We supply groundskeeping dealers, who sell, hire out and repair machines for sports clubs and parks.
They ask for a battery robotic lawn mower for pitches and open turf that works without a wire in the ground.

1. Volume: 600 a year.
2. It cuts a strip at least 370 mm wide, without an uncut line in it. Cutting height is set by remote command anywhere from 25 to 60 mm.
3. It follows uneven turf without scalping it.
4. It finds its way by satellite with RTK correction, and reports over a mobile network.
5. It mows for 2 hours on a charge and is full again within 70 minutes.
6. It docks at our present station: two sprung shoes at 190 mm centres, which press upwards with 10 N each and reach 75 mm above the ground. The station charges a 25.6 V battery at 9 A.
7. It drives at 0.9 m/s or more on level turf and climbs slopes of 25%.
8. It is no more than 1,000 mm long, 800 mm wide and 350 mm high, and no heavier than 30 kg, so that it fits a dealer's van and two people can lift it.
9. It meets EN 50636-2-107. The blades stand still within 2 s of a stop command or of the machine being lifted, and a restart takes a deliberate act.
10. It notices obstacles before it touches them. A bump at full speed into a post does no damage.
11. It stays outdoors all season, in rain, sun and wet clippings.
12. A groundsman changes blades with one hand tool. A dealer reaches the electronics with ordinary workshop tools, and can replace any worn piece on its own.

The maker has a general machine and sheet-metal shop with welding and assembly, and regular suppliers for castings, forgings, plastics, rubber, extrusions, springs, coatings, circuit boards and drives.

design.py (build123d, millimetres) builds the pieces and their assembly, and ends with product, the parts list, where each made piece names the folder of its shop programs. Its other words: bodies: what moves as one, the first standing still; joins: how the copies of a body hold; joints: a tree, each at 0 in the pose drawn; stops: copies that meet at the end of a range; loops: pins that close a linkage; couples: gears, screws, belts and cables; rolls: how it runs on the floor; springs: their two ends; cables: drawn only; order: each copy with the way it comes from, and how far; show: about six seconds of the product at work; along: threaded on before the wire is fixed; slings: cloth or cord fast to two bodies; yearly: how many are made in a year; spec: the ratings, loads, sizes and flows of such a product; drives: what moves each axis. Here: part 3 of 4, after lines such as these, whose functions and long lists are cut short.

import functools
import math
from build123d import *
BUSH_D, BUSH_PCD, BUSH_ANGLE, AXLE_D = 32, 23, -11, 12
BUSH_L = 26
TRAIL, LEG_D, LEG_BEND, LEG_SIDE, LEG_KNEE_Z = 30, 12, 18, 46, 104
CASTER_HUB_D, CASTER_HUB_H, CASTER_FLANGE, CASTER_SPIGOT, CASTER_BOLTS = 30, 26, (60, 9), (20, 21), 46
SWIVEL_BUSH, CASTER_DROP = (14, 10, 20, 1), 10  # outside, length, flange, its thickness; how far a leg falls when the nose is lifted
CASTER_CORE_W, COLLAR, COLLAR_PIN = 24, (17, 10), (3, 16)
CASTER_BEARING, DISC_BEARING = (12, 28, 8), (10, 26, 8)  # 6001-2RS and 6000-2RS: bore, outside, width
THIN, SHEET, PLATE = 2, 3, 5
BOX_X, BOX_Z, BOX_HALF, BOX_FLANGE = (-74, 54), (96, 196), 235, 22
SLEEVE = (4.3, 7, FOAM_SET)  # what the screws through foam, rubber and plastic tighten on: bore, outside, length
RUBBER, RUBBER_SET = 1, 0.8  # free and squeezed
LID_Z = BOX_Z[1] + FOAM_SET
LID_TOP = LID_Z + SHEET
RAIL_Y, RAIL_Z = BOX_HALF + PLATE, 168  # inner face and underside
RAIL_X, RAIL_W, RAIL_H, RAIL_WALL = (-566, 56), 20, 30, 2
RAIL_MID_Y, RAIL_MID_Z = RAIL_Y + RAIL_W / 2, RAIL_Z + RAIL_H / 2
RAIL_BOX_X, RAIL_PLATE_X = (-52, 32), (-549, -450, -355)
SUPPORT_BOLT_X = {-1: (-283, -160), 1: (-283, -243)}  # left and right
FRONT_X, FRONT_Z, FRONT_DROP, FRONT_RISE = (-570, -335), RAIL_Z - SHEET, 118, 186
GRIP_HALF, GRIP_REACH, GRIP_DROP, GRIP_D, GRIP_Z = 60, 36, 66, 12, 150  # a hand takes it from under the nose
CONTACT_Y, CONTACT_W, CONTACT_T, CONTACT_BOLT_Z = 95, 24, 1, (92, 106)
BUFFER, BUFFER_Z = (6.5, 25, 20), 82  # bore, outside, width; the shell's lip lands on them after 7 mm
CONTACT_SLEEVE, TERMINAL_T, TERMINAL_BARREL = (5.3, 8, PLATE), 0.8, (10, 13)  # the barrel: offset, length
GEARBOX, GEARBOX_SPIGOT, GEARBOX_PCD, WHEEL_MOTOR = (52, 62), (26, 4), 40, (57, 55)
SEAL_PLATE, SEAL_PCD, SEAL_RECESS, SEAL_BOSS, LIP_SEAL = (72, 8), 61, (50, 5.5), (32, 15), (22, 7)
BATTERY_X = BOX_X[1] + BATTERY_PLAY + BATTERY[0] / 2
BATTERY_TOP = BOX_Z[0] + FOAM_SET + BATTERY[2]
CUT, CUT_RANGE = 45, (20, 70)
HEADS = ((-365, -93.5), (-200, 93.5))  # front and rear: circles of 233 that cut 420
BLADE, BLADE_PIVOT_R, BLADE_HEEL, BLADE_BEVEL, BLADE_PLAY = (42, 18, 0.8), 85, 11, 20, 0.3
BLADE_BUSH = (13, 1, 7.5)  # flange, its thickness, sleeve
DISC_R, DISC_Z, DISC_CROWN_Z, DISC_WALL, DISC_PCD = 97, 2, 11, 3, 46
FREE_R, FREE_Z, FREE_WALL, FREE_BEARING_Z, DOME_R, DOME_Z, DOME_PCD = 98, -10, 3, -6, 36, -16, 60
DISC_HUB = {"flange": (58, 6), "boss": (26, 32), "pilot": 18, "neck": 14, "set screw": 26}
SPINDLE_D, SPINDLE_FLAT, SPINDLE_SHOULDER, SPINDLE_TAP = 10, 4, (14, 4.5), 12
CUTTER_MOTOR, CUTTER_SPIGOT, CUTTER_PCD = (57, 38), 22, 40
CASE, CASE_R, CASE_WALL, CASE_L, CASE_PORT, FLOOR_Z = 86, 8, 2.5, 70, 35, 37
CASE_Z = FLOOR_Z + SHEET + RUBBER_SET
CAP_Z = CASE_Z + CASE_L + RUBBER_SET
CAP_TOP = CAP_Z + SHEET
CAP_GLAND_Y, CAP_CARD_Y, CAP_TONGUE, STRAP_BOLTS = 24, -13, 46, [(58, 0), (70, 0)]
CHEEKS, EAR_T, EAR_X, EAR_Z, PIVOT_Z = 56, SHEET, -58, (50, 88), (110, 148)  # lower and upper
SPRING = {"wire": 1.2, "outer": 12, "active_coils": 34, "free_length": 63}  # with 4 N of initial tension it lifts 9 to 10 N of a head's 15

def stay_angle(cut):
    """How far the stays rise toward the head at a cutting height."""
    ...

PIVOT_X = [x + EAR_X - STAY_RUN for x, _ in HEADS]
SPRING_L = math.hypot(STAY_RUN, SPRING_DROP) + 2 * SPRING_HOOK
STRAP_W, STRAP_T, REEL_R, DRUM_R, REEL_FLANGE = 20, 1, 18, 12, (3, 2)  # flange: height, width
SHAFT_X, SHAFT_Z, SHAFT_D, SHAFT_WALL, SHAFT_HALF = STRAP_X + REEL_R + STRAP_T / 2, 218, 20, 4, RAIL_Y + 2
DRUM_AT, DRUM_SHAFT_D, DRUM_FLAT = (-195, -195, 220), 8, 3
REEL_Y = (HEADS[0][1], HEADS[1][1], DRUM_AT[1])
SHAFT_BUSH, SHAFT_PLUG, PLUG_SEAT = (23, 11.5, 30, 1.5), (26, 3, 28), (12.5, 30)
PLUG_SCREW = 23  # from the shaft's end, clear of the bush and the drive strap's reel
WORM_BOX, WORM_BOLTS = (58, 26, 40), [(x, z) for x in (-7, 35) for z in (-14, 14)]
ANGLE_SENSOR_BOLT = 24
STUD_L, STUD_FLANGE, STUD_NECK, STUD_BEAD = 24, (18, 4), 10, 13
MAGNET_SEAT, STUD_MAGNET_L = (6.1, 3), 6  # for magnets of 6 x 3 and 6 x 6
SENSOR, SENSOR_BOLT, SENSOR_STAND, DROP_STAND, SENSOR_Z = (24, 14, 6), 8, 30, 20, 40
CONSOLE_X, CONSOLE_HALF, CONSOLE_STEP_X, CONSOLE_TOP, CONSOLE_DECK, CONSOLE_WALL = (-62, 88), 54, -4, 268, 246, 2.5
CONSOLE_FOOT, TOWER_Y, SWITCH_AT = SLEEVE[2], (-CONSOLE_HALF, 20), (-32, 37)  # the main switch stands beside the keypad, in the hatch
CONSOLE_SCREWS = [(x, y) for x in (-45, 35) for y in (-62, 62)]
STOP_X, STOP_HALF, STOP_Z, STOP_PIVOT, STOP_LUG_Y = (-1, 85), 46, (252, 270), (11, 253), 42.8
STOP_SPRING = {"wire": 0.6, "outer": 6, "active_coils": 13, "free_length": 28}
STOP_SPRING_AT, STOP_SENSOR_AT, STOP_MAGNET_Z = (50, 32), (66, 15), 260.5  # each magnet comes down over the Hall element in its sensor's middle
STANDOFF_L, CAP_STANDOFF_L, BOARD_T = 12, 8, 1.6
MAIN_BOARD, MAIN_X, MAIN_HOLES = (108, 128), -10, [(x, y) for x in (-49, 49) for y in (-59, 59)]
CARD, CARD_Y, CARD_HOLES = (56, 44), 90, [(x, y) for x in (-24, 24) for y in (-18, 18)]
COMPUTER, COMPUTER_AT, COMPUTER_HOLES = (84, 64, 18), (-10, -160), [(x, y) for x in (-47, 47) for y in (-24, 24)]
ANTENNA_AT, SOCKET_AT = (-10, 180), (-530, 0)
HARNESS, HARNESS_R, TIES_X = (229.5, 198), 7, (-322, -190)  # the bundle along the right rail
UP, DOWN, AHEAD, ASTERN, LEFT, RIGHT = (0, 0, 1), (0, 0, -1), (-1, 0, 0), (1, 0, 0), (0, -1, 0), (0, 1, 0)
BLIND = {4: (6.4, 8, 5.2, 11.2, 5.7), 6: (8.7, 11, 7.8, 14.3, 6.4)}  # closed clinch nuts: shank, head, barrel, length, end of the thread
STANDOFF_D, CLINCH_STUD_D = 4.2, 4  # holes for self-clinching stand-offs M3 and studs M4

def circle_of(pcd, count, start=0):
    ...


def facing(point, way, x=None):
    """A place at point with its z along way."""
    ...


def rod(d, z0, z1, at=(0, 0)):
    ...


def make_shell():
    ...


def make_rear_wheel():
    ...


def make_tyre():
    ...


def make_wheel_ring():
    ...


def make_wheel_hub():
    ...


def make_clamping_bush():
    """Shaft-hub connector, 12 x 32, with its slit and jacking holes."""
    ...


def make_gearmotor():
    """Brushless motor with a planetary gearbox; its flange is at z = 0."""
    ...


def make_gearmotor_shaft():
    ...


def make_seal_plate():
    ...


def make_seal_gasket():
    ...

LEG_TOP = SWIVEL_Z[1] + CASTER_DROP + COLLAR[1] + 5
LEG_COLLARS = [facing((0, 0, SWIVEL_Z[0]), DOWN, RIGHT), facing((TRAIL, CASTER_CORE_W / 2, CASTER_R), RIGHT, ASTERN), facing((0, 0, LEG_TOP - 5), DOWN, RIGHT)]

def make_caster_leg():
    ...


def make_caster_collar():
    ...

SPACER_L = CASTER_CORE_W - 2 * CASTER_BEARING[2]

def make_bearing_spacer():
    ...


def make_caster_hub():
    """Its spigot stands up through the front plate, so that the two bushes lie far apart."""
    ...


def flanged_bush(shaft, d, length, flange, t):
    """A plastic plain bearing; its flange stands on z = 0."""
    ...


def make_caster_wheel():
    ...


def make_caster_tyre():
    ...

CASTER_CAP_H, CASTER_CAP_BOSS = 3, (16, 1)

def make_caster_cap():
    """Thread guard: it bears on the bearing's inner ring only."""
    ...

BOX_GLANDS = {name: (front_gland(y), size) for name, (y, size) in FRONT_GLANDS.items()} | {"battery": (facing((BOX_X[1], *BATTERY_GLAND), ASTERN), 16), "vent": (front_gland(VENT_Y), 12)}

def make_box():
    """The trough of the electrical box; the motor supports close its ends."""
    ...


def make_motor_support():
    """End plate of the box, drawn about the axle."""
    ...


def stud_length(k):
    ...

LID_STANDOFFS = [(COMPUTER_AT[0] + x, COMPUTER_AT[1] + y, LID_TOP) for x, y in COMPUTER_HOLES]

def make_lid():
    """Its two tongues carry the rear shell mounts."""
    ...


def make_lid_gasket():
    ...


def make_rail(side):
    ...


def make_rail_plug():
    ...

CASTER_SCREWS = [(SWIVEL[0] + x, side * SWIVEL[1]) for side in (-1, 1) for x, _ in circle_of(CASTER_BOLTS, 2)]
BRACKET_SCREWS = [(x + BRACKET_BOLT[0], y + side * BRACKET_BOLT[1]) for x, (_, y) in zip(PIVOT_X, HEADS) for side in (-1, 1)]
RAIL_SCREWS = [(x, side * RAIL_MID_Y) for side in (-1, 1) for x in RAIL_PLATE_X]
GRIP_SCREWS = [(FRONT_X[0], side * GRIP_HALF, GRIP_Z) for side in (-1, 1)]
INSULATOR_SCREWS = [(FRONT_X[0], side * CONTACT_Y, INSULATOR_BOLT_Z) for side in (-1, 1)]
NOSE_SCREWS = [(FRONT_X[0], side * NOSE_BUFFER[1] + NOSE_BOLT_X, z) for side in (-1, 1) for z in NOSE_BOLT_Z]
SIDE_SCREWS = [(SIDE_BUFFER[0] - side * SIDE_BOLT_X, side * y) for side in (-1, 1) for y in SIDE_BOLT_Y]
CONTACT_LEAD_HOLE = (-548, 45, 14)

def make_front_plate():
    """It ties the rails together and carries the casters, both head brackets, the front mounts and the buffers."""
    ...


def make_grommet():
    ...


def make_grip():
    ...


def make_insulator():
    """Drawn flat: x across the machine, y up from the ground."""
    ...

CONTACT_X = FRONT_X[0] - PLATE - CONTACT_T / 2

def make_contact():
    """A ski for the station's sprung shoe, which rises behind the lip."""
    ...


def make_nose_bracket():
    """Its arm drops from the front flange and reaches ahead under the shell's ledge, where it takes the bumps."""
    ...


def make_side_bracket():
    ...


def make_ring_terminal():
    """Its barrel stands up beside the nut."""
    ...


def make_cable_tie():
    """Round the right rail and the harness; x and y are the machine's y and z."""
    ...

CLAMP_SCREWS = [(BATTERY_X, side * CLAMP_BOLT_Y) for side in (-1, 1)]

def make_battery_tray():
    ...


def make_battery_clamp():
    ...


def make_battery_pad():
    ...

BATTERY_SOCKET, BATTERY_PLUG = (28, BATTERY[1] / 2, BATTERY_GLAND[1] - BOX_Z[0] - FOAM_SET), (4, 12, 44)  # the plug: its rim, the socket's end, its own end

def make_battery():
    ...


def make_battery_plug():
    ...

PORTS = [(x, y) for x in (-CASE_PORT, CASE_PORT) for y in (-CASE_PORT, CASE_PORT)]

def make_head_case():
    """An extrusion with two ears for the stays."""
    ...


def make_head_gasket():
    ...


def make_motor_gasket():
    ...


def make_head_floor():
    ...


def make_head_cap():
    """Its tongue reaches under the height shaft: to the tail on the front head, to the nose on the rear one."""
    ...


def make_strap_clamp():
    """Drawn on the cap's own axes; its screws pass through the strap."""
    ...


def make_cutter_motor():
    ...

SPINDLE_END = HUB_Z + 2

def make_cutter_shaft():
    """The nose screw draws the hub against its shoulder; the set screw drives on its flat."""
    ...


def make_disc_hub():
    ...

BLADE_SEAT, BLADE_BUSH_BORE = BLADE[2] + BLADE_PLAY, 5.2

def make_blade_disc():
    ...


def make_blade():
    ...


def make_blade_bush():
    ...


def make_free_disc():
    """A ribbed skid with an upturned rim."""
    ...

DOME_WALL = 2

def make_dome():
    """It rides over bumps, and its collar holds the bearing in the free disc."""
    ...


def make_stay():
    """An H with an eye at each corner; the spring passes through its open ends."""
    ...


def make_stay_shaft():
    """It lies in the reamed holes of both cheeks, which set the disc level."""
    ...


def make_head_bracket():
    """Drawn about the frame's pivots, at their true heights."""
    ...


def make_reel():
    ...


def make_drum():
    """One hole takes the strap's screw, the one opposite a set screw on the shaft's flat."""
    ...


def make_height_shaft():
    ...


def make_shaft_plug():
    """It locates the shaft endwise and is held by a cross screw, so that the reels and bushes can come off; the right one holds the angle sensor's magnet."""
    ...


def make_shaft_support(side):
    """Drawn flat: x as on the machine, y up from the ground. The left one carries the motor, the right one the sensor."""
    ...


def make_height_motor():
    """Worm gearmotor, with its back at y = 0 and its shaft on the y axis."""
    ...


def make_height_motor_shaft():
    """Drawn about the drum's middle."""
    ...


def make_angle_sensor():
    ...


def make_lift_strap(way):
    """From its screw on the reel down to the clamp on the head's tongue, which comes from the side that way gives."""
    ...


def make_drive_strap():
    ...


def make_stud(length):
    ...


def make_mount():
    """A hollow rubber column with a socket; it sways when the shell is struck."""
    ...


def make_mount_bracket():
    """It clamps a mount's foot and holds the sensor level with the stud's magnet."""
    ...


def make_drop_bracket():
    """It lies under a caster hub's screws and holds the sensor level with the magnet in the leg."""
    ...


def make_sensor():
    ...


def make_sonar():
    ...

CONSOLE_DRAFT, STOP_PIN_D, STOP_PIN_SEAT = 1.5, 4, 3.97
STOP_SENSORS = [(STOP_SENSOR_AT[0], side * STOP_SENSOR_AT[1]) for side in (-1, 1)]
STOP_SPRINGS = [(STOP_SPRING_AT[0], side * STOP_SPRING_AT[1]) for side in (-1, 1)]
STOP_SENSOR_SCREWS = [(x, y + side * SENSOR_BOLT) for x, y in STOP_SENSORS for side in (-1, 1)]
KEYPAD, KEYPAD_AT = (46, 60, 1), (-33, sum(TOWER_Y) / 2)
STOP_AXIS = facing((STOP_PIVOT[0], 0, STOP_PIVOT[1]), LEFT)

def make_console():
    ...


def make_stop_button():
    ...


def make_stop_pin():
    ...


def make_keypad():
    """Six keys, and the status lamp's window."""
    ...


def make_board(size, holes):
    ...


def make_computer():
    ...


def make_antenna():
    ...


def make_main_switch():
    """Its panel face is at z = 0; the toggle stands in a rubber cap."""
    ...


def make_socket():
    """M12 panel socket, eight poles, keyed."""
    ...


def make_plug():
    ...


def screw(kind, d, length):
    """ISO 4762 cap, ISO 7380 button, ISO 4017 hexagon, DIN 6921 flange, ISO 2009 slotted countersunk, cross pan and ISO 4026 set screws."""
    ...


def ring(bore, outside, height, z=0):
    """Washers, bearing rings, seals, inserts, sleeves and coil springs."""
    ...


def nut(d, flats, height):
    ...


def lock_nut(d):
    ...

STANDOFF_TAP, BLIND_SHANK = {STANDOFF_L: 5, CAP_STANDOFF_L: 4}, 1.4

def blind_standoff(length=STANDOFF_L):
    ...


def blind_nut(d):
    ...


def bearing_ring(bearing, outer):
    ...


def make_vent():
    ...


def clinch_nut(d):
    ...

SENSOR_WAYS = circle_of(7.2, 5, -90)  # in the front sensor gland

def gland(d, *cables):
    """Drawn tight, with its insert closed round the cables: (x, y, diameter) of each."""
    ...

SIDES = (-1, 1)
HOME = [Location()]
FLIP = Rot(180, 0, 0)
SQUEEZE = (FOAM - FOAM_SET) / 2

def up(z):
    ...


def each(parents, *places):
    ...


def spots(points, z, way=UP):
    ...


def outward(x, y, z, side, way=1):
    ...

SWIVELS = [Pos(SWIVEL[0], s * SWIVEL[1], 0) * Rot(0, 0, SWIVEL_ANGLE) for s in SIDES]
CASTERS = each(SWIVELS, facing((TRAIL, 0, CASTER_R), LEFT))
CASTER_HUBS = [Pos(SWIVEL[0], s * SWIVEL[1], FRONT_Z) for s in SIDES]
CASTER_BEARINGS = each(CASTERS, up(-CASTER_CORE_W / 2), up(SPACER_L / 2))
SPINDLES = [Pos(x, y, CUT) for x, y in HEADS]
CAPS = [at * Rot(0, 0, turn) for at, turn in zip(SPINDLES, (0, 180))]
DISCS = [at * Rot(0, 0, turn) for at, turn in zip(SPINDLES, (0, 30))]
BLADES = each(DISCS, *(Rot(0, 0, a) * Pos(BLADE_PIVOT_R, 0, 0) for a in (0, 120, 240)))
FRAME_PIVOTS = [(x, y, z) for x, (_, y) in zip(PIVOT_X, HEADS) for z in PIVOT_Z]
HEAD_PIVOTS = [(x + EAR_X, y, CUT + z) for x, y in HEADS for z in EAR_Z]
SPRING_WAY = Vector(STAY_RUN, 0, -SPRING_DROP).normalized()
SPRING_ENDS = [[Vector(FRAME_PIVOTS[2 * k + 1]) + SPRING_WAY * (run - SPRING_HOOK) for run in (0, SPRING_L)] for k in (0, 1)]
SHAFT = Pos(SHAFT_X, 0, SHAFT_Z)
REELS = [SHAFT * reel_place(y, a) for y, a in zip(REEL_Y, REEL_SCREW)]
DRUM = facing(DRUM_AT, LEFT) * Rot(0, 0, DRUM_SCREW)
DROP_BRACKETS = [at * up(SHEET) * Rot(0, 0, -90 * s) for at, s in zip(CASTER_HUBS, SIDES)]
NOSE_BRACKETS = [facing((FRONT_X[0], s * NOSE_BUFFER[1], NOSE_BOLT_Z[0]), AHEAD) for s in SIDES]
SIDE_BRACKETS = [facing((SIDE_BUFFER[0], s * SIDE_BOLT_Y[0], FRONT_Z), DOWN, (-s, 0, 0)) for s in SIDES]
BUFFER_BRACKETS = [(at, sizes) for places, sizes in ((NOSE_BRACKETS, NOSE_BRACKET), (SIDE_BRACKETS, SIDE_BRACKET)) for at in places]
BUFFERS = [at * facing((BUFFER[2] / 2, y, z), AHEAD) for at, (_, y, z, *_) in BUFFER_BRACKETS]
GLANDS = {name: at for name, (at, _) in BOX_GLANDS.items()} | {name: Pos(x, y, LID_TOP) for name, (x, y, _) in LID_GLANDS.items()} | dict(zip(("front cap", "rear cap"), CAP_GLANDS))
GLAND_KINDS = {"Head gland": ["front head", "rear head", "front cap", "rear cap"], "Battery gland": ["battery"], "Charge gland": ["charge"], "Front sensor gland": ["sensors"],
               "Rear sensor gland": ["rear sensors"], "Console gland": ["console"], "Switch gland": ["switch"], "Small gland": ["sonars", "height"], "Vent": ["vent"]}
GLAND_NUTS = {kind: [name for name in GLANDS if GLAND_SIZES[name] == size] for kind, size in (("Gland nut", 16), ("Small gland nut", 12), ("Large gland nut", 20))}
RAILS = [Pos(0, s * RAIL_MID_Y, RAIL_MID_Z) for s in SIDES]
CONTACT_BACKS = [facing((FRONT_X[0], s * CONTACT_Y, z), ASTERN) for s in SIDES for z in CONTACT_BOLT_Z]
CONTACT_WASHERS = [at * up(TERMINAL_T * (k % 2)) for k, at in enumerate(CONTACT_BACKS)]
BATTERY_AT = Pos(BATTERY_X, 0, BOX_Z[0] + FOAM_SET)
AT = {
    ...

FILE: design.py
    "Computer and radio module": [Pos(*COMPUTER_AT, LID_TOP - STANDOFF_L) * FLIP], "Computer screw": spots(LID_STANDOFFS, LID_TOP - STANDOFF_L - 2, DOWN),
    "Antenna": [Pos(*ANTENNA_AT, LID_TOP)], "Antenna nut": [Pos(*ANTENNA_AT, LID_Z) * FLIP], "Main switch": [Pos(*SWITCH_AT, CONSOLE_DECK)], "Switch nut": [Pos(*SWITCH_AT, CONSOLE_DECK)],
    **{kind: [GLANDS[name] for name in names] for kind, names in GLAND_KINDS.items()},
    **{kind: [GLANDS[name] * up(-THIN if name in BOX_GLANDS else -SHEET) * FLIP for name in names] for kind, names in GLAND_NUTS.items()},
    "Battery tray": HOME, "Battery": [BATTERY_AT], "Battery pad": [Pos(BATTERY_X, 0, z - SQUEEZE) for z in (BOX_Z[0], BATTERY_TOP)], "Battery clamp": [Pos(BATTERY_X, 0, 0)],
    "Battery clamp screw": spots(CLAMP_SCREWS, BOX_Z[0] + THIN), "Battery clamp nut": spots(CLAMP_SCREWS, BOX_Z[0] - SHEET, DOWN), "Battery plug": [BATTERY_AT * facing(BATTERY_SOCKET, RIGHT)],

    "Left rail": RAILS[:1], "Right rail": RAILS[1:], "Rail plug": each(RAILS, facing((RAIL_X[0], 0, 0), AHEAD), facing((RAIL_X[1], 0, 0), ASTERN)),
    "Rail nut": [outward(x, BOX_HALF, RAIL_MID_Z, s, -1) for s in SIDES for x in RAIL_BOX_X], "Rail screw": [outward(x, RAIL_Y + RAIL_WALL, RAIL_MID_Z, s) for s in SIDES for x in RAIL_BOX_X],
    "Front plate": HOME, "Front plate nut": spots(RAIL_SCREWS, FRONT_Z, DOWN), "Front plate screw": spots(RAIL_SCREWS, RAIL_Z + RAIL_WALL),
    "Grip": [Pos(FRONT_X[0], 0, GRIP_Z)], "Grip screw": [facing(p, ASTERN) * up(SHEET) for p in GRIP_SCREWS],
    "Contact insulator": [facing((FRONT_X[0] - PLATE, 0, 0), ASTERN)], "Insulator nut": [facing(p, ASTERN) * up(SHEET) for p in INSULATOR_SCREWS],
    "Insulator washer": [facing(p, AHEAD) * up(PLATE) for p in INSULATOR_SCREWS], "Insulator screw": [facing(p, AHEAD) * up(PLATE + 1.6) for p in INSULATOR_SCREWS],
    "Charging contact": [Pos(0, s * CONTACT_Y, 0) for s in SIDES], "Contact screw": [facing((CONTACT_X - CONTACT_T / 2, s * CONTACT_Y, z), AHEAD) for s in SIDES for z in CONTACT_BOLT_Z],
    "Contact sleeve": each(CONTACT_BACKS, up(-PLATE)), "Ring terminal": [facing((FRONT_X[0], s * CONTACT_Y, CONTACT_BOLT_Z[1]), ASTERN, (0, -s, 0)) for s in SIDES],
    "Contact washer": CONTACT_WASHERS, "Contact nut": each(CONTACT_WASHERS, up(1)), "Grommet": [Pos(*CONTACT_LEAD_HOLE[:2], RAIL_Z)], "Cable tie": [facing((x, 0, 0), ASTERN) for x in TIES_X],
    "Nose bracket": NOSE_BRACKETS, "Side bracket": SIDE_BRACKETS, "Buffer bracket nut": [at * Pos(bolt, y, t) for at, (pitch, _, _, bolt, t) in BUFFER_BRACKETS for y in (0, pitch)],
    "Buffer bracket screw": [facing(p, ASTERN) * up(SHEET) for p in NOSE_SCREWS] + spots(SIDE_SCREWS, RAIL_Z),
    "Buffer": BUFFERS, "Buffer screw": each(BUFFERS, up(BUFFER[2])), "Buffer nut": [at * up(-t) * FLIP for at, (_, (*_, t)) in zip(BUFFERS, BUFFER_BRACKETS)],
    "Sonar socket": [Pos(*SOCKET_AT, RAIL_Z)], "Socket nut": [Pos(*SOCKET_AT, RAIL_Z)], "Sonar plug": [Pos(*SOCKET_AT, RAIL_Z)],

    "Caster hub": CASTER_HUBS, "Caster hub screw": spots(CASTER_SCREWS, RAIL_Z + THIN), "Swivel bush": each(CASTER_HUBS, up(-CASTER_HUB_H) * FLIP, up(CASTER_SPIGOT[1])),
    "Caster leg": SWIVELS, "Caster magnet": each(SWIVELS, up(LEG_TOP - STUD_MAGNET_L)), "Drop sensor bracket": DROP_BRACKETS,
    "Caster collar": each(SWIVELS, *LEG_COLLARS), "Collar pin": each(each(SWIVELS, *LEG_COLLARS), facing((-COLLAR_PIN[1] / 2, 0, COLLAR[1] / 2), ASTERN)),
    "Caster wheel": CASTERS, "Caster tyre": CASTERS, "Caster bearing outer ring": CASTER_BEARINGS, "Caster bearing inner ring": CASTER_BEARINGS,
    "Bearing spacer": each(CASTERS, up(-SPACER_L / 2)),
    "Caster cap": each(CASTERS, up(CASTER_CORE_W / 2)), "Caster cap screw": each(CASTERS, up(CASTER_CORE_W / 2 + CASTER_CAP_H)),

    "Head bracket": [Pos(x, y, 0) for x, (_, y) in zip(PIVOT_X, HEADS)], "Bracket nut": spots(BRACKET_SCREWS, FRONT_Z - SHEET, DOWN), "Bracket screw": spots(BRACKET_SCREWS, RAIL_Z),
    "Stay": [Pos(*p) * Rot(0, -stay_angle(CUT), 0) for p in FRAME_PIVOTS], "Stay shaft": [facing(p, LEFT) for p in FRAME_PIVOTS + HEAD_PIVOTS],
    "Frame pivot screw": [facing(p, (0, s, 0)) * up(CHEEKS / 2 + SHEET) for p in FRAME_PIVOTS for s in SIDES], "Head pivot screw": [facing(p, (0, s, 0)) * up(CHEEKS / 2 + EAR_T) for p in HEAD_PIVOTS for s in SIDES],
    "Balance spring": [facing(tuple(start), tuple(SPRING_WAY), SPRING_WAY.cross(Vector(LEFT))) for start, _ in SPRING_ENDS],
    "Head case": each(SPINDLES, up(CASE_Z)), "Head floor": each(SPINDLES, up(FLOOR_Z)), "Head cap": each(CAPS, up(CAP_Z)), "Head gasket": each(SPINDLES, up(FLOOR_Z + SHEET - 0.1), up(CASE_Z + CASE_L - 0.1)),
    "Floor screw": each(SPINDLES, *spots(PORTS, FLOOR_Z, DOWN)), "Cap screw": each(SPINDLES, *spots(PORTS, CAP_TOP)),
    "Motor gasket": each(SPINDLES, up(FLOOR_Z + SHEET - 0.1)), "Cutter motor": each(SPINDLES, up(CASE_Z)), "Cutter motor shaft": DISCS, "Cutter motor screw": each(SPINDLES, *spots(circle_of(CUTTER_PCD, 4), FLOOR_Z, DOWN)),
    "Disc hub": DISCS, "Hub set screw": each(DISCS, facing((SPINDLE_FLAT + 8, 0, DISC_HUB["set screw"]), ASTERN)), "Blade disc": DISCS, "Disc screw": each(DISCS, *spots(circle_of(DISC_PCD, 3, 60), DISC_CROWN_Z, DOWN)),
    "Blade insert": each(BLADES, up(BLADE_SEAT) * FLIP), "Blade": BLADES, "Blade bush": BLADES, "Blade screw": each(BLADES, up(-BLADE_PLAY / 3 - BLADE_BUSH[1]) * FLIP),
    "Free disc": DISCS, "Disc bearing outer ring": each(DISCS, up(FREE_BEARING_Z)), "Disc bearing inner ring": each(DISCS, up(FREE_BEARING_Z)),
    "Nose washer": each(DISCS, up(FREE_BEARING_Z) * FLIP), "Nose screw": each(DISCS, up(FREE_BEARING_Z - 1.2) * FLIP),
    "Dome": DISCS, "Dome screw": each(DISCS, *spots(circle_of(DOME_PCD, 3, 60), FREE_Z - DOME_WALL, DOWN)),

    "Height shaft": [SHAFT], "Reel": REELS, "Reel screw": each(REELS, facing((REEL_R + STRAP_T, 0, 0), ASTERN)),
    "Plug screw": spots([(SHAFT_X, s * (SHAFT_HALF - PLUG_SCREW)) for s in SIDES], SHAFT_Z + SHAFT_D / 2),
    "Shaft plug": [outward(SHAFT_X, SHAFT_HALF, SHAFT_Z, s) for s in SIDES], "Shaft magnet": [outward(SHAFT_X, SHAFT_HALF, SHAFT_Z, 1)], "Shaft bush": [outward(SHAFT_X, RAIL_Y, SHAFT_Z, s) for s in SIDES],
    "Left shaft support": [facing((0, SHEET - RAIL_Y, 0), LEFT)], "Right shaft support": [facing((0, RAIL_Y, 0), LEFT)],
    "Support nut": [outward(x, RAIL_Y - SHEET, RAIL_MID_Z, s, -1) for s in SIDES for x in SUPPORT_BOLT_X[s]], "Support screw": [outward(x, RAIL_Y + RAIL_WALL, RAIL_MID_Z, s) for s in SIDES for x in SUPPORT_BOLT_X[s]],
    "Angle sensor": [outward(SHAFT_X, RAIL_Y, SHAFT_Z, 1)], "Angle sensor screw": [outward(SHAFT_X + s * ANGLE_SENSOR_BOLT, RAIL_Y + 3, SHAFT_Z, 1) for s in SIDES],
    "Height gearmotor": [Pos(DRUM_AT[0], SHEET - RAIL_Y, DRUM_AT[2])], "Height gearmotor shaft": [DRUM], "Height gearmotor screw": [outward(DRUM_AT[0] + x, RAIL_Y, DRUM_AT[2] + z, -1) for x, z in WORM_BOLTS],
    "Drum": [DRUM], "Drum screw": [DRUM * facing((DRUM_R + STRAP_T, 0, 0), ASTERN)], "Drum set screw": [DRUM * facing((-DRUM_FLAT - 8, 0, 0), AHEAD)],
    "Front lift strap": [Pos(0, REEL_Y[0], 0)], "Rear lift strap": [Pos(0, REEL_Y[1], 0)], "Drive strap": [Pos(0, REEL_Y[2], 0)],
    "Strap clamp": each(CAPS, up(CAP_TOP + RUBBER_SET)), "Strap clamp screw": each(CAPS, *spots(STRAP_BOLTS, CAP_TOP + RUBBER_SET + THIN)), "Strap clamp nut": each(CAPS, *spots(STRAP_BOLTS, CAP_Z, DOWN)),

    "Console": HOME, "Console nut": spots(CONSOLE_SCREWS, LID_Z, DOWN), "Console sleeve": spots(CONSOLE_SCREWS, LID_TOP), "Console washer": spots(CONSOLE_SCREWS, LID_TOP + CONSOLE_FOOT),
    "Console screw": spots(CONSOLE_SCREWS, LID_TOP + CONSOLE_FOOT + 0.8), "Keypad": [Pos(*KEYPAD_AT, CONSOLE_TOP)], "Stop button": HOME,
    "Stop pin": [STOP_AXIS], "Push-on washer": [outward(STOP_PIVOT[0], STOP_HALF + 0.2, STOP_PIVOT[1], s) for s in SIDES],
    "Stop spring": spots(STOP_SPRINGS, CONSOLE_DECK), "Stop magnet": spots(STOP_SENSORS, STOP_MAGNET_Z),
    "Stop sensor": [Pos(*p, CONSOLE_DECK) * Rot(0, 0, 90) for p in STOP_SENSORS], "Stop sensor screw": spots(STOP_SENSOR_SCREWS, CONSOLE_DECK + SENSOR[2]),
}


def copies(name, piece):
    return [place * piece for place in AT[name]]


STOP_SPRING_L = STOP_Z[1] - CONSOLE_WALL - CONSOLE_DECK


def make_spring(sizes, length):
    return ring(sizes["outer"] - 2 * sizes["wire"], sizes["outer"], length)


def make_balance_spring():
    wire, outer = SPRING["wire"], SPRING["outer"]
    r, hook = (outer - wire) / 2, outer / 2
    with BuildPart() as part:
        add([ring(outer - 2 * wire, outer, SPRING_L - 4 * r, 2 * r), rod(0.9 * wire, hook, SPRING_L - hook, (r, 0))])
        with Locations((0, 0, hook), (0, 0, SPRING_L - hook)):
            Torus(r, wire / 2, rotation=(90, 0, 0))
    return part.part


if __name__ == "__main__":
    assembly = Compound(children=[
        *copies("Shell", make_shell()),  # Shell
        *copies("Sonar", make_sonar()),  # Sonar
        *copies("Sonar nut", ring(43, 50, 5)),  # Sonar nut
        *copies("Shell stud", make_stud(STUD_L)),  # Shell stud
        *copies("Short shell stud", make_stud(stud_length(3))),  # Short shell stud
        *copies("Stud magnet", ring(0, 6, STUD_MAGNET_L)),  # Stud magnet
        *copies("Stud washer", ring(5.3, 15, 1.2)),  # Stud washer
        *copies("Stud screw", screw("hexagon", 5, 12)),  # Stud screw, nylon patch
        *copies("Shell mount", make_mount()),  # Shell mount
        *copies("Mount bracket", make_mount_bracket()),  # Mount bracket
        *copies("Mount stud", ring(0, CLINCH_STUD_D, 16)),  # Mount stud
        *copies("Mount sleeve", ring(*SLEEVE)),  # Mount sleeve
        *copies("Mount nut", lock_nut(4)),  # Mount nut
        *copies("Lift and collision sensor", make_sensor()),  # Lift and collision sensor
        *copies("Sensor screw", screw("cap", 3, 10)),  # Sensor screw, thread lock
        *copies("Sensor nut", clinch_nut(3)),  # Sensor nut
        *copies("Rear wheel", make_rear_wheel()),  # Rear wheel
        *copies("Tyre", make_tyre()),  # Tyre
        *copies("Wheel ring", make_wheel_ring()),  # Wheel ring
        *copies("Wheel hub", make_wheel_hub()),  # Wheel hub
        *copies("Wheel screw", screw("slotted", 5, 25)),  # Wheel screw, thread lock
        *copies("Clamping bush", make_clamping_bush()),  # Clamping bush
        *copies("Bush screw", screw("cap", 4, 20)),  # Bush screw
        *copies("Wheel gearmotor", make_gearmotor()),  # Wheel gearmotor
        *copies("Wheel gearmotor shaft", make_gearmotor_shaft()),  # Wheel gearmotor shaft
        *copies("Gearmotor screw", screw("cap", 5, 14)),  # Gearmotor screw, thread lock

        *copies("Seal gasket", make_seal_gasket()),  # Seal gasket
        *copies("Seal plate", make_seal_plate()),  # Seal plate
        *copies("Lip seal", ring(AXLE_D, LIP_SEAL[0] + 0.2, LIP_SEAL[1])),  # Lip seal
        *copies("Seal plate screw", screw("cap", 4, 14)),  # Seal plate screw, thread lock
        *copies("Electrical box", make_box()),  # Electrical box
        *copies("Motor support", make_motor_support()),  # Motor support
        *copies("Box lid", make_lid()),  # Box lid
        *copies("Lid gasket", make_lid_gasket()),  # Lid gasket
        *copies("Lid sleeve", ring(*SLEEVE)),  # Lid sleeve
        *copies("Lid nut", clinch_nut(4)),  # Lid nut
        *copies("Lid screw", screw("button", 4, 12)),  # Lid screw, thread lock
        *copies("Tray nut", blind_nut(4)),  # Tray nut
        *copies("Tray screw", screw("button", 4, 8)),  # Tray screw, thread lock
        *copies("Box stand-off", blind_standoff()),  # Box stand-off
        *copies("Lid stand-off", blind_standoff()),  # Lid stand-off
        *copies("Cap stand-off", blind_standoff(CAP_STANDOFF_L)),  # Cap stand-off
        *copies("Main board", make_board(MAIN_BOARD, MAIN_HOLES)),  # Main board
        *copies("Drive card", make_board(CARD, CARD_HOLES)),  # Drive card
        *copies("Board screw", screw("cross", 3, 6)),  # Board screw, thread lock
        *copies("Card screw", screw("cross", 3, 5)),  # Card screw, thread lock
        *copies("Computer and radio module", make_computer()),  # Computer and radio module
        *copies("Computer screw", screw("cross", 3, 6)),  # Computer screw, thread lock
        *copies("Antenna", make_antenna()),  # Antenna
        *copies("Antenna nut", nut(16, 22, 5)),  # Antenna nut
        *copies("Main switch", make_main_switch()),  # Main switch
        *copies("Switch nut", nut(12, 15, 3)),  # Switch nut
        *copies("Head gland", gland(16, (0, 0, 6.5))),  # Head gland
        *copies("Battery gland", gland(16, (0, 0, 8))),  # Battery gland
        *copies("Charge gland", gland(16, (0, -2, 3.5), (0, 2, 3.5))),  # Charge gland
        *copies("Front sensor gland", gland(20, *((*p, 3) for p in SENSOR_WAYS))),  # Front sensor gland
        *copies("Rear sensor gland", gland(16, (-2, 0, 3), (2, 0, 3))),  # Rear sensor gland
        *copies("Console gland", gland(16, (-2, 0, 2), (1.5, -2, 1.6), (1.5, 2, 1.6))),  # Console gland
        *copies("Switch gland", gland(16, (-2, 0, 3.5), (2, 0, 3.5))),  # Switch gland
        *copies("Gland nut", nut(16, 22, 5)),  # Gland nut
        *copies("Large gland nut", nut(20, 26, 6)),  # Large gland nut
        *copies("Small gland", gland(12, (0, 0, 5))),  # Small gland
        *copies("Small gland nut", nut(12, 17, 5)),  # Small gland nut
        *copies("Vent", make_vent()),  # Vent
        *copies("Battery tray", make_battery_tray()),  # Battery tray
        *copies("Battery", make_battery()),  # Battery
        *copies("Battery plug", make_battery_plug()),  # Battery plug
        *copies("Battery pad", make_battery_pad()),  # Battery pad
        *copies("Battery clamp", make_battery_clamp()),  # Battery clamp
        *copies("Battery clamp screw", screw("button", 4, 8)),  # Battery clamp screw, thread lock
        *copies("Battery clamp nut", clinch_nut(4)),  # Battery clamp nut
        *copies("Left rail", make_rail(-1)),  # Left rail
        *copies("Right rail", make_rail(1)),  # Right rail
        *copies("Rail plug", make_rail_plug()),  # Rail plug
        *copies("Rail nut", blind_nut(6)),  # Rail nut
        *copies("Rail screw", screw("cap", 6, 12)),  # Rail screw, thread lock
        *copies("Front plate", make_front_plate()),  # Front plate
        *copies("Front plate nut", clinch_nut(6)),  # Front plate nut
        *copies("Front plate screw", screw("cap", 6, 12)),  # Front plate screw, thread lock
        *copies("Grip", make_grip()),  # Grip
        *copies("Grip screw", screw("hexagon", 6, 12)),  # Grip screw, thread lock
        *copies("Contact insulator", make_insulator()),  # Contact insulator
        *copies("Insulator nut", clinch_nut(6)),  # Insulator nut
        *copies("Insulator washer", ring(6.4, 12, 1.6)),  # Insulator washer
        *copies("Insulator screw", screw("hexagon", 6, 16)),  # Insulator screw, thread lock
        *copies("Charging contact", make_contact()),  # Charging contact
        *copies("Contact screw", screw("button", 5, 16)),  # Contact screw
        *copies("Contact washer", ring(5.3, 10, 1)),  # Contact washer
        *copies("Contact nut", lock_nut(5)),  # Contact nut
        *copies("Contact sleeve", ring(*CONTACT_SLEEVE)),  # Contact sleeve
        *copies("Ring terminal", make_ring_terminal()),  # Ring terminal
        *copies("Nose bracket", make_nose_bracket()),  # Nose bracket
        *copies("Side bracket", make_side_bracket()),  # Side bracket
        *copies("Buffer bracket nut", clinch_nut(6)),  # Buffer bracket nut
        *copies("Buffer bracket screw", screw("hexagon", 6, 12)),  # Buffer bracket screw, thread lock
        *copies("Buffer", ring(*BUFFER)),  # Buffer
        *copies("Buffer screw", screw("hexagon", 6, 35)),  # Buffer screw
        *copies("Buffer nut", lock_nut(6)),  # Buffer nut
        *copies("Cable tie", make_cable_tie()),  # Cable tie
        *copies("Grommet", make_grommet()),  # Grommet
        *copies("Sonar socket", make_socket()),  # Sonar socket
        *copies("Socket nut", nut(12, 15, 3)),  # Socket nut
        *copies("Sonar plug", make_plug()),  # Sonar plug
        *copies("Caster hub", make_caster_hub()),  # Caster hub
        *copies("Caster hub screw", screw("hexagon", 6, 16)),  # Caster hub screw, thread lock
        *copies("Caster leg", make_caster_leg()),  # Caster leg
        *copies("Swivel bush", flanged_bush(LEG_D, *SWIVEL_BUSH)),  # Swivel bush
        *copies("Caster magnet", ring(0, 6, STUD_MAGNET_L)),  # Caster magnet
        *copies("Drop sensor bracket", make_drop_bracket()),  # Drop sensor bracket
        *copies("Caster collar", make_caster_collar()),  # Caster collar
        *copies("Collar pin", ring(1.8, COLLAR_PIN[0] + 0.06, COLLAR_PIN[1])),  # Collar pin
        *copies("Caster wheel", make_caster_wheel()),  # Caster wheel
        *copies("Caster tyre", make_caster_tyre()),  # Caster tyre
        *copies("Caster bearing outer ring", bearing_ring(CASTER_BEARING, outer=True)),  # Caster bearing outer ring, 2RS
        *copies("Caster bearing inner ring", bearing_ring(CASTER_BEARING, outer=False)),  # Caster bearing inner ring, 2RS
        *copies("Bearing spacer", make_bearing_spacer()),  # Bearing spacer
        *copies("Caster cap", make_caster_cap()),  # Caster cap
        *copies("Caster cap screw", screw("button", 6, 12)),  # Caster cap screw, thread lock
        *copies("Head bracket", make_head_bracket()),  # Head bracket
        *copies("Bracket nut", clinch_nut(6)),  # Bracket nut
        *copies("Bracket screw", screw("hexagon", 6, 12)),  # Bracket screw, thread lock
        *copies("Stay", make_stay()),  # Stay
        *copies("Stay shaft", make_stay_shaft()),  # Stay shaft
        *copies("Frame pivot screw", screw("flange", 6, 10)),  # Frame pivot screw, thread lock
        *copies("Head pivot screw", screw("flange", 6, 10)),  # Head pivot screw, thread lock
        *copies("Balance spring", make_balance_spring()),  # Balance spring
        *copies("Head case", make_head_case()),  # Head case
        *copies("Head floor", make_head_floor()),  # Head floor
        *copies("Head cap", make_head_cap()),  # Head cap
        *copies("Head gasket", make_head_gasket()),  # Head gasket
        *copies("Floor screw", screw("cap", 4, 14)),  # Floor screw, thread lock
        *copies("Cap screw", screw("cap", 4, 14)),  # Cap screw, thread lock
        *copies("Motor gasket", make_motor_gasket()),  # Motor gasket
        *copies("Cutter motor", make_cutter_motor()),  # Cutter motor
        *copies("Cutter motor shaft", make_cutter_shaft()),  # Cutter motor shaft
        *copies("Cutter motor screw", screw("button", 4, 10)),  # Cutter motor screw, thread lock
        *copies("Disc hub", make_disc_hub()),  # Disc hub
        *copies("Hub set screw", screw("set", 6, 8)),  # Hub set screw, thread lock
        *copies("Blade disc", make_blade_disc()),  # Blade disc
        *copies("Disc screw", screw("button", 4, 8)),  # Disc screw, thread lock
        *copies("Blade insert", ring(5, 6, 8, -8)),  # Blade insert
        *copies("Blade", make_blade()),  # Blade
        *copies("Blade bush", make_blade_bush()),  # Blade bush
        *copies("Blade screw", screw("button", 5, 10)),  # Blade screw, thread lock
        *copies("Free disc", make_free_disc()),  # Free disc
        *copies("Disc bearing outer ring", bearing_ring(DISC_BEARING, outer=True)),  # Disc bearing outer ring, 2RS
        *copies("Disc bearing inner ring", bearing_ring(DISC_BEARING, outer=False)),  # Disc bearing inner ring, 2RS
        *copies("Nose washer", ring(5.3, 15, 1.2)),  # Nose washer
        *copies("Nose screw", screw("button", 5, 30)),  # Nose screw, thread lock
        *copies("Dome", make_dome()),  # Dome
        *copies("Dome screw", screw("cross", 2.9, 9.5)),  # Dome screw
        *copies("Height shaft", make_height_shaft()),  # Height shaft
        *copies("Reel", make_reel()),  # Reel
        *copies("Reel screw", screw("button", 4, 16)),  # Reel screw, thread lock
        *copies("Shaft plug", make_shaft_plug()),  # Shaft plug
        *copies("Plug screw", screw("button", 4, 10)),  # Plug screw, thread lock
        *copies("Shaft magnet", ring(0, 6, 3)),  # Shaft magnet, diametric
        *copies("Shaft bush", flanged_bush(SHAFT_D, *SHAFT_BUSH)),  # Shaft bush
        *copies("Left shaft support", make_shaft_support(-1)),  # Left shaft support
        *copies("Right shaft support", make_shaft_support(1)),  # Right shaft support
        *copies("Support nut", clinch_nut(6)),  # Support nut
        *copies("Support screw", screw("cap", 6, 12)),  # Support screw, thread lock
        *copies("Angle sensor", make_angle_sensor()),  # Angle sensor
        *copies("Angle sensor screw", screw("cross", 3, 6)),  # Angle sensor screw, thread lock
        *copies("Height gearmotor", make_height_motor()),  # Height gearmotor
        *copies("Height gearmotor shaft", make_height_motor_shaft()),  # Height gearmotor shaft
        *copies("Height gearmotor screw", screw("button", 4, 8)),  # Height gearmotor screw, thread lock
        *copies("Drum", make_drum()),  # Drum
        *copies("Drum screw", screw("button", 4, 8)),  # Drum screw, thread lock
        *copies("Drum set screw", screw("set", 4, 8)),  # Drum set screw, thread lock
        *copies("Front lift strap", make_lift_strap(-1)),  # Front lift strap
        *copies("Rear lift strap", make_lift_strap(1)),  # Rear lift strap
        *copies("Drive strap", make_drive_strap()),  # Drive strap
        *copies("Strap clamp", make_strap_clamp()),  # Strap clamp
        *copies("Strap clamp screw", screw("button", 4, 8)),  # Strap clamp screw, thread lock
        *copies("Strap clamp nut", clinch_nut(4)),  # Strap clamp nut
        *copies("Console", make_console()),  # Console
        *copies("Console nut", blind_nut(4)),  # Console nut
        *copies("Console sleeve", ring(*SLEEVE)),  # Console sleeve
        *copies("Console washer", ring(4.3, 9, 0.8)),  # Console washer
        *copies("Console screw", screw("button", 4, 12)),  # Console screw, nylon patch
        *copies("Keypad", make_keypad()),  # Keypad
        *copies("Stop button", make_stop_button()),  # Stop button
        *copies("Stop pin", make_stop_pin()),  # Stop pin
        *copies("Push-on washer", ring(STOP_PIN_D - 0.08, 11.5, 1.3)),  # Push-on washer
        *copies("Stop spring", make_spring(STOP_SPRING, STOP_SPRING_L)),  # Stop spring
        *copies("Stop magnet", ring(0, 6, 3)),  # Stop magnet
        *copies("Stop sensor", make_sensor()),  # Stop sensor
        *copies("Stop sensor screw", screw("cross", 2.9, 13)),  # Stop sensor screw
    ])


# ---------------------------------------------------------------- the product
def made(folder, material, finish, **more):
    return {"folder": folder, "material": material, "finish": finish, **more}


def unit(name, material, finish, grams, threads=None):
    return {"bought": name, "material": material, "finish": finish, "grams": grams, **({"threads": threads} if threads else {})}


def stainless(name):
    return {"bought": name, "finish": "stainless steel"}


def thread(male, d, pitch, start, end):
    return {"male": male, "d": d, "pitch": pitch, "from": list(start), "to": list(end)}


def closed_nut(d, pitch, grams):
    return unit(f"blind self-clinching nut M{d}", "stainless steel 303", "stainless steel", grams, [thread(False, d, pitch, (0, 0, -BLIND_SHANK), (0, 0, BLIND[d][-1]))])


def standoff(length):
    return unit(f"blind self-clinching stand-off M3x{length}", "stainless steel 303", "stainless steel", round(0.09 * length, 1), [thread(False, 3, 0.5, (0, 0, length), (0, 0, length - STANDOFF_TAP[length]))])


def cable_gland(d, insert):
    return unit(f"cable gland M{d}x1.5, IP68, with sealing washer and insert {insert}", "PA6", "light grey plastic", d / 2, [thread(True, d, 1.5, (0, 0, 0), (0, 0, -8))])


WHEEL_UNIT = "brushless motor 24 V 70 W with 50:1 planetary gearbox, 7 N m, and Hall encoder"
CUTTER_UNIT = "brushless motor 24 V 50 W, 3000 rpm, 0.16 N m, sealed, with Hall encoder"
HEIGHT_UNIT = "DC motor 24 V 5 W, suppressed, IP54, with self-locking worm gearbox, 10 rpm, 1.5 N m"
PIVOT_SCREW = unit("DIN6921 M6x10 hexagon flange screw", "stainless steel 304", "stainless steel", 6, [thread(True, 6, 1, (0, 0, 0), (0, 0, -10))])
SPACER = unit("spacer sleeve 4.3 x 7 x 4", "stainless steel 303", "stainless steel", 0.8)

# The thread lock also seals the seal plates' screws, the only ones that pass into the box. It would crack ASA: screws on shell and console have a nylon patch.
PIECES = {
    "Shell": made("shell", "ASA", "#067a5f plastic"),
    "Sonar": unit("ultrasonic sensor 50 mm, 5 V 0.1 W, IP67", "PBT-GF30", "black plastic", 40, [thread(True, 43, 1.5, (0, 0, 0), (0, 0, -12))]),
    "Sonar nut": unit("ring nut M43x1.5 of the sonar", "PA6", "black plastic", 3, [thread(False, 43, 1.5, (0, 0, 0), (0, 0, 5))]),
    "Shell stud": made("shell_stud", "stainless steel 303", "stainless steel"),
    "Short shell stud": made("short_shell_stud", "stainless steel 303", "stainless steel"),
    "Stud magnet": {"bought": "MAGNET 6x6"},
    "Stud washer": unit("ISO7093 M5 wide washer", "stainless steel 304", "stainless steel", 1.5),
    "Stud screw, nylon patch": stainless("ISO4017 M5x12"),
    "Shell mount": made("shell_mount", "rubber EPDM", "black rubber"),
    "Mount bracket": made("mount_bracket", "aluminium 5052-H32", "aluminium"),
    "Mount stud": stainless("STUD M4x16"),
    "Mount sleeve": SPACER,
    "Mount nut": stainless("ISO10511 M4"),
    "Lift and collision sensor": unit("3-axis Hall sensor, 0.1 mT steps, all three axes on one SENT line, 5 V, IP67, with lead", "PA6", "black plastic", 5),
    "Sensor screw, thread lock": stainless("ISO4762 M3x10"),
    "Sensor nut": stainless("CLINCH M3"),
    "Rear wheel": made("rear_wheel", "PA6-GF30", "#33363f plastic"),
    "Tyre": made("tyre", "rubber EPDM", "#222224 rubber"),
    "Wheel ring": made("wheel_ring", "stainless steel 304", "stainless steel"),
    "Wheel hub": made("wheel_hub", "aluminium 6061-T6", "aluminium"),
    "Wheel screw, thread lock": unit("ISO2009 M5x25 slotted countersunk screw", "stainless steel 304", "stainless steel", 4, [thread(True, 5, 0.8, (0, 0, -3), (0, 0, -25))]),
    "Clamping bush": unit("shaft-hub clamping bush 12 x 32, slit, 50 N m", "stainless steel 304", "stainless steel", 120, [thread(False, 4, 0.7, (*p, -4), (*p, -BUSH_L)) for p in circle_of(BUSH_PCD, 4)]),
    "Bush screw": {"bought": "ISO4762 M4x20", "finish": "blackened steel"},
    "Wheel gearmotor": unit(WHEEL_UNIT, "steel C45", "#3a3c40 paint", 1500, [thread(False, 5, 0.8, (*p, 0), (*p, -12)) for p in circle_of(GEARBOX_PCD, 4, 45)]),
    "Wheel gearmotor shaft": unit(WHEEL_UNIT, "stainless steel 420", "stainless steel", 100),
    "Gearmotor screw, thread lock": stainless("ISO4762 M5x14"),
    "Seal gasket": made("seal_gasket", "rubber EPDM", "black rubber"),
    "Seal plate": made("seal_plate", "aluminium 6061-T6", "aluminium"),
    "Lip seal": unit("rotary shaft seal 12x22x7", "rubber NBR", "black rubber", 4),
    "Seal plate screw, thread lock": stainless("ISO4762 M4x14"),
    "Electrical box": made("electrical_box", "aluminium 5052-H32", "aluminium"),
    "Motor support": made("motor_support", "aluminium 5052-H32", "aluminium"),
    "Box lid": made("box_lid", "aluminium 5052-H32", "aluminium"),
    "Lid gasket": made("lid_gasket", "foam", "black foam"),
    "Lid sleeve": SPACER,
    "Lid nut": stainless("CLINCH M4"),
    "Lid screw, thread lock": stainless("ISO7380 M4x12"),
    "Tray nut": closed_nut(4, 0.7, 2),
    "Tray screw, thread lock": stainless("ISO7380 M4x8"),
    "Box stand-off": standoff(STANDOFF_L),
    "Lid stand-off": standoff(STANDOFF_L),
    "Cap stand-off": standoff(CAP_STANDOFF_L),
    "Main board": made("main_board", "FR4", "green"),
    "Drive card": made("drive_card", "FR4", "green"),
    "Board screw, thread lock": stainless("ISO7045 M3x6"),
    "Card screw, thread lock": stainless("ISO7045 M3x5"),
    "Computer and radio module": unit("embedded computer with RTK GNSS receiver, gyro, Wi-Fi and 4G, 5 V 5 W", "aluminium 6061-T6", "black anodised aluminium", 160),
    "Computer screw, thread lock": stainless("ISO7045 M3x6"),
    "Antenna": unit("multi-band GNSS, Wi-Fi and 4G antenna, three coaxial leads, stud mount with base seal", "ASA", "white plastic", 160, [thread(True, 16, 1.5, (0, 0, 0), (0, 0, -10))]),
    "Antenna nut": unit("lock nut M16x1.5", "PA6", "light grey plastic", 2, [thread(False, 16, 1.5, (0, 0, 0), (0, 0, 5))]),
    "Main switch": unit("toggle switch 30 V 35 A, IP67, with potted leads, sealing cap and panel seal", "PA6", "black plastic", 30, [thread(True, 12, 0.75, (0, 0, 0), (0, 0, 8))]),
    "Switch nut": unit("panel nut M12x0.75", "stainless steel 304", "stainless steel", 2, [thread(False, 12, 0.75, (0, 0, 0), (0, 0, 3))]),
    "Head gland": cable_gland(16, "1 x 6.5"),
    "Battery gland": cable_gland(16, "1 x 8"),
    "Charge gland": cable_gland(16, "2 x 3.5"),
    "Front sensor gland": cable_gland(20, "5 x 3"),
    "Rear sensor gland": cable_gland(16, "2 x 3"),
    "Console gland": cable_gland(16, "3 x 2"),
    "Gland nut": unit("lock nut M16x1.5", "PA6", "light grey plastic", 2, [thread(False, 16, 1.5, (0, 0, 0), (0, 0, 5))]),
    "Switch gland": cable_gland(16, "2 x 3.5"),
    "Large gland nut": unit("lock nut M20x1.5", "PA6", "light grey plastic", 3, [thread(False, 20, 1.5, (0, 0, 0), (0, 0, 6))]),
    "Small gland": cable_gland(12, "1 x 5"),
    "Small gland nut": unit("lock nut M12x1.5", "PA6", "light grey plastic", 1, [thread(False, 12, 1.5, (0, 0, 0), (0, 0, 5))]),
    "Vent": unit("membrane vent plug M12x1.5, IP68", "PA6", "black plastic", 2, [thread(True, 12, 1.5, (0, 0, 0), (0, 0, -8))]),
    "Battery tray": made("battery_tray", "aluminium 5052-H32", "aluminium"),
    "Battery": unit("LiFePO4 battery 25.6 V 9.6 Ah, with protection board, thermistor and sealed socket", "ABS", "black plastic", 2400, [thread(True, 20, 1, Vector(BATTERY_SOCKET), Vector(BATTERY_SOCKET) + (0, BATTERY_PLUG[1], 0))]),
    "Battery plug": unit("cable plug, 2 poles of 35 A and 2 for the thermistor, keyed, IP68, knurled ring", "PA6", "black plastic", 25, [thread(False, 20, 1, (0, 0, BATTERY_PLUG[0]), (0, 0, BATTERY_PLUG[1]))]),
    "Battery pad": made("battery_pad", "foam", "black foam"),
    "Battery clamp": made("battery_clamp", "aluminium 5052-H32", "aluminium"),
    "Battery clamp screw, thread lock": stainless("ISO7380 M4x8"),
    "Battery clamp nut": stainless("CLINCH M4"),
    "Left rail": made("left_rail", "aluminium 6063-T6", "aluminium"),
    "Right rail": made("right_rail", "aluminium 6063-T6", "aluminium"),
    "Rail plug": unit("tube plug 30 x 20", "LDPE", "black plastic", 3),
    "Rail nut": closed_nut(6, 1, 5),
    "Rail screw, thread lock": stainless("ISO4762 M6x12"),
    "Front plate": made("front_plate", "aluminium 5052-H32", "aluminium"),
    "Front plate nut": stainless("CLINCH M6"),
    "Front plate screw, thread lock": stainless("ISO4762 M6x12"),
    "Grip": made("grip", "stainless steel 304", "stainless steel"),
    "Grip screw, thread lock": stainless("ISO4017 M6x12"),
    "Contact insulator": made("contact_insulator", "acetal (POM)", "white plastic"),
    "Insulator nut": stainless("CLINCH M6"),
    "Insulator washer": stainless("ISO7089 M6"),
    "Insulator screw, thread lock": stainless("ISO4017 M6x16"),
    "Charging contact": made("charging_contact", "phosphor bronze", "nickel"),
    "Contact screw": stainless("ISO7380 M5x16"),
    "Contact washer": stainless("ISO7089 M5"),
    "Contact nut": stainless("ISO7040 M5"),
    "Contact sleeve": unit("spacer sleeve 5.3 x 8 x 5", "brass C360", "nickel", 1.2),
    "Ring terminal": unit("crimp ring terminal M5, angled, 1.5 mm2", "copper", "nickel", 1.5),
    "Nose bracket": made("nose_bracket", "aluminium 5052-H32", "aluminium"),
    "Side bracket": made("side_bracket", "aluminium 5052-H32", "aluminium"),
    "Buffer bracket nut": stainless("CLINCH M6"),
    "Buffer bracket screw, thread lock": stainless("ISO4017 M6x12"),
    "Buffer": unit("rubber buffer 25 x 20, 60 Shore A, bonded on a steel sleeve for M6", "rubber EPDM", "black rubber", 15),
    "Buffer screw": stainless("ISO4017 M6x35"),
    "Buffer nut": stainless("ISO7040 M6"),
    "Cable tie": unit("cable tie 4.8 x 200", "PA6", "black plastic", 1),
    "Grommet": unit("cable grommet 9.5 x 14, for 3 mm sheet", "rubber EPDM", "black rubber", 1),
    "Sonar socket": unit("M12 panel socket, 8 poles, keyed", "brass C360", "nickel", 18, [thread(True, 12, 1, (0, 0, 0), (0, 0, 14))]),
    "Socket nut": unit("panel nut M12x1", "stainless steel 304", "stainless steel", 2, [thread(False, 12, 1, (0, 0, 0), (0, 0, 3))]),
    "Sonar plug": unit("M12 cable plug, 8 poles, keyed, knurled ring", "PA6", "black plastic", 14, [thread(False, 12, 1, (0, 0, 6), (0, 0, 14))]),
    "Caster hub": made("caster_hub", "aluminium 6061-T6", "aluminium"),
    "Caster hub screw, thread lock": stainless("ISO4017 M6x16"),
    "Caster leg": made("caster_leg", "stainless steel 304", "stainless steel"),
    "Swivel bush": unit("flanged plastic plain bearing 12x14x10", "acetal (POM)", "light grey plastic", 1),
    "Caster magnet": {"bought": "MAGNET 6x6"},
    "Drop sensor bracket": made("drop_sensor_bracket", "aluminium 5052-H32", "aluminium"),
    "Caster collar": made("caster_collar", "stainless steel 303", "stainless steel"),
    "Collar pin": unit("ISO8752 3x16 spring pin", "stainless spring steel 301", "stainless steel", 0.5),
    "Caster wheel": made("caster_wheel", "PA6-GF30", "black plastic"),
    "Caster tyre": made("caster_tyre", "rubber EPDM", "#58595b rubber"),
    "Caster bearing outer ring, 2RS": {"bought": "BEARING 6001"},
    "Caster bearing inner ring, 2RS": {"bought": "BEARING 6001"},
    "Bearing spacer": made("bearing_spacer", "stainless steel 303", "stainless steel"),
    "Caster cap": made("caster_cap", "aluminium 6061-T6", "aluminium"),
    "Caster cap screw, thread lock": stainless("ISO7380 M6x12"),
    "Head bracket": made("head_bracket", "aluminium 5052-H32", "aluminium"),
    "Bracket nut": stainless("CLINCH M6"),
    "Bracket screw, thread lock": stainless("ISO4017 M6x12"),
    "Stay": made("stay", "PA6-GF30", "black plastic"),
    "Stay shaft": made("stay_shaft", "stainless steel 303", "stainless steel"),
    "Frame pivot screw, thread lock": PIVOT_SCREW,
    "Head pivot screw, thread lock": PIVOT_SCREW,
    "Balance spring": made("balance_spring", "stainless steel 304", "stainless steel"),
    "Head case": made("head_case", "aluminium 6063-T6", "aluminium"),
    "Head floor": made("head_floor", "aluminium 5052-H32", "aluminium"),
    "Head cap": made("head_cap", "aluminium 5052-H32", "aluminium"),
    "Head gasket": made("head_gasket", "rubber EPDM", "black rubber"),
    "Floor screw, thread lock": stainless("ISO4762 M4x14"),
    "Cap screw, thread lock": stainless("ISO4762 M4x14"),
    "Motor gasket": made("motor_gasket", "rubber EPDM", "black rubber"),
    "Cutter motor": unit(CUTTER_UNIT, "steel C45", "#3a3c40 paint", 480, [thread(False, 4, 0.7, (*p, 0), (*p, 8)) for p in circle_of(CUTTER_PCD, 4)]),
    "Cutter motor shaft": unit(CUTTER_UNIT, "stainless steel 420", "stainless steel", 35, [thread(False, 5, 0.8, (0, 0, SPINDLE_END), (0, 0, SPINDLE_END + SPINDLE_TAP))]),
    "Cutter motor screw, thread lock": stainless("ISO7380 M4x10"),
    "Disc hub": made("disc_hub", "aluminium 6061-T6", "aluminium"),
    "Hub set screw, thread lock": stainless("ISO4026 M6x8"),
    "Blade disc": made("blade_disc", "PA6-GF30", "black plastic"),
    "Disc screw, thread lock": stainless("ISO7380 M4x8"),
    "Blade insert": {"bought": "INSERT M5x8"},
    "Blade": made("blade", "stainless steel 420", "stainless steel"),
    "Blade bush": made("blade_bush", "stainless steel 303", "stainless steel"),
    "Blade screw, thread lock": stainless("ISO7380 M5x10"),
    "Free disc": made("free_disc", "PA6-GF30", "black plastic"),
    "Disc bearing outer ring, 2RS": {"bought": "BEARING 6000"},
    "Disc bearing inner ring, 2RS": {"bought": "BEARING 6000"},
    "Nose washer": unit("ISO7093 M5 wide washer", "stainless steel 304", "stainless steel", 1.5),
    "Nose screw, thread lock": stainless("ISO7380 M5x30"),
    "Dome": made("dome", "PA6-GF30", "black plastic"),
    "Dome screw": stainless("TAPPING 2.9x9.5"),
    "Height shaft": made("height_shaft", "aluminium 6063-T6", "aluminium"),
    "Reel": made("reel", "acetal (POM)", "white plastic"),
    "Reel screw, thread lock": stainless("ISO7380 M4x16"),
    "Shaft plug": made("shaft_plug", "aluminium 6061-T6", "aluminium"),
    "Plug screw, thread lock": stainless("ISO7380 M4x10"),
    "Shaft magnet, diametric": {"bought": "MAGNET 6x3"},
    "Shaft bush": unit("flanged plastic plain bearing 20x23x11.5", "acetal (POM)", "light grey plastic", 2),
    "Left shaft support": made("left_shaft_support", "aluminium 5052-H32", "aluminium"),
    "Right shaft support": made("right_shaft_support", "aluminium 5052-H32", "aluminium"),
    "Support nut": stainless("CLINCH M6"),
    "Support screw, thread lock": stainless("ISO4762 M6x12"),
    "Angle sensor": unit("magnetic angle encoder, absolute, 5 V, IP67", "PBT-GF30", "black plastic", 20),
    "Angle sensor screw, thread lock": stainless("ISO7045 M3x6"),
    "Height gearmotor": unit(HEIGHT_UNIT, "zinc", "zinc steel", 340, [thread(False, 4, 0.7, (x, 0, z), (x, 8, z)) for x, z in WORM_BOLTS]),
    "Height gearmotor shaft": unit(HEIGHT_UNIT, "steel C45", "steel", 18),
    "Height gearmotor screw, thread lock": stainless("ISO7380 M4x8"),
    "Drum": made("drum", "aluminium 6061-T6", "aluminium"),
    "Drum screw, thread lock": stainless("ISO7380 M4x8"),
    "Drum set screw, thread lock": stainless("ISO4026 M4x8"),
    "Front lift strap": made("front_lift_strap", "fabric", "dark green fabric"),
    "Rear lift strap": made("rear_lift_strap", "fabric", "dark green fabric"),
    "Drive strap": made("drive_strap", "fabric", "black fabric"),
    "Strap clamp": made("strap_clamp", "aluminium 5052-H32", "aluminium"),
    "Strap clamp screw, thread lock": stainless("ISO7380 M4x8"),
    "Strap clamp nut": stainless("CLINCH M4"),
    "Console": made("console", "ASA", "black plastic"),
    "Console nut": closed_nut(4, 0.7, 2),
    "Console sleeve": SPACER,
    "Console washer": stainless("ISO7089 M4"),
    "Console screw, nylon patch": stainless("ISO7380 M4x12"),
    "Keypad": unit("membrane keypad, 6 keys and a status LED, self-adhesive", "PC", "light grey plastic", 8),
    "Stop button": made("stop_button", "ASA", "#c0281e plastic"),
    "Stop pin": made("stop_pin", "stainless steel 303", "stainless steel"),
    "Push-on washer": unit("push-on spring washer for a 4 mm shaft", "stainless spring steel 301", "stainless steel", 0.2),
    "Stop spring": made("stop_spring", "stainless steel 304", "stainless steel"),
    "Stop magnet": {"bought": "MAGNET 6x3"},
    "Stop sensor": unit("Hall switch, normally closed, opens at 15 mT, sourcing, 5 V, IP67, with lead", "PA6", "black plastic", 5),
    "Stop sensor screw": stainless("TAPPING 2.9x13"),
}


def some(name, *numbers):
    """Copies of a piece; what follows the comma in its name must be left off."""
    full = next(piece for piece in PIECES if piece.partition(",")[0] == name)
    return [f"{full}-{n}" for n in numbers]


def every(*names):
    return [copy for name in names for copy in some(name, *range(1, len(AT[name]) + 1))]


def half(k, *names):
    """The copies of the left side or the front head (0), or of the right side or the rear head (1)."""
    return [copy for name in names for copy in every(name)[k * len(AT[name]) // 2:(k + 1) * len(AT[name]) // 2]]


def pairs(first, second, how):
    """Joins each copy of first to the copy of second that it belongs to."""
    first, second = (every(v) if isinstance(v, str) else v for v in (first, second))
    return [[a, second[k * len(second) // len(first)], how] for k, a in enumerate(first)]


def point(place, *local):
    return list((place * Pos(*(local or (0, 0, 0)))).position)


def way_of(place, *local):
    return list((place * Pos(*(local or UP))).position - place.position)


def gland_and_nut(place):
    return [f"{kind}-{names.index(place) + 1}" for kind, names in (GLAND_KINDS | GLAND_NUTS).items() if place in names]


SIDE_NAMES, HEAD_NAMES = ("left", "right"), ("front", "rear")
BODIES = {
    "frame": ["Electrical box-1"],  # with the shell, which sways 7 mm on its rubber mounts before it meets the buffers
    "height shaft": every("Height shaft", "Reel", "Reel screw", "Shaft plug", "Plug screw", "Shaft magnet"),
    "height drum": every("Height gearmotor shaft", "Drum", "Drum screw", "Drum set screw"),
    "stop button": every("Stop button", "Stop magnet"),
}
for k, (side, head) in enumerate(zip(SIDE_NAMES, HEAD_NAMES)):
    BODIES |= {
        f"{side} wheel": half(k, "Wheel gearmotor shaft", "Clamping bush", "Bush screw", "Wheel hub", "Rear wheel", "Tyre", "Wheel ring", "Wheel screw"),
        f"{side} caster": half(k, "Caster leg", "Caster collar", "Collar pin", "Caster magnet", "Caster bearing inner ring", "Bearing spacer", "Caster cap", "Caster cap screw"),
        f"{side} caster wheel": half(k, "Caster wheel", "Caster tyre", "Caster bearing outer ring"),
        f"{head} lower stay": some("Stay", 2 * k + 1),
        f"{head} upper stay": some("Stay", 2 * k + 2),
        f"{head} head": half(k, "Head case", "Head floor", "Head cap", "Head gasket", "Floor screw", "Cap screw", "Motor gasket", "Cutter motor", "Cutter motor screw", "Cap stand-off", "Card screw", "Head pivot screw")
        + half(k, "Strap clamp", "Strap clamp screw", "Strap clamp nut") + some("Stay shaft", 5 + 2 * k, 6 + 2 * k) + some("Drive card", 3 + k) + gland_and_nut(f"{head} cap"),
        f"{head} disc": half(k, "Cutter motor shaft", "Disc hub", "Hub set screw", "Blade disc", "Disc screw", "Blade insert", "Blade bush", "Blade screw", "Disc bearing inner ring", "Nose washer", "Nose screw"),
        f"{head} free disc": half(k, "Free disc", "Disc bearing outer ring", "Dome", "Dome screw"),
        **{f"{head} blade {n + 1}": some("Blade", 3 * k + n + 1) for n in range(3)},
    }
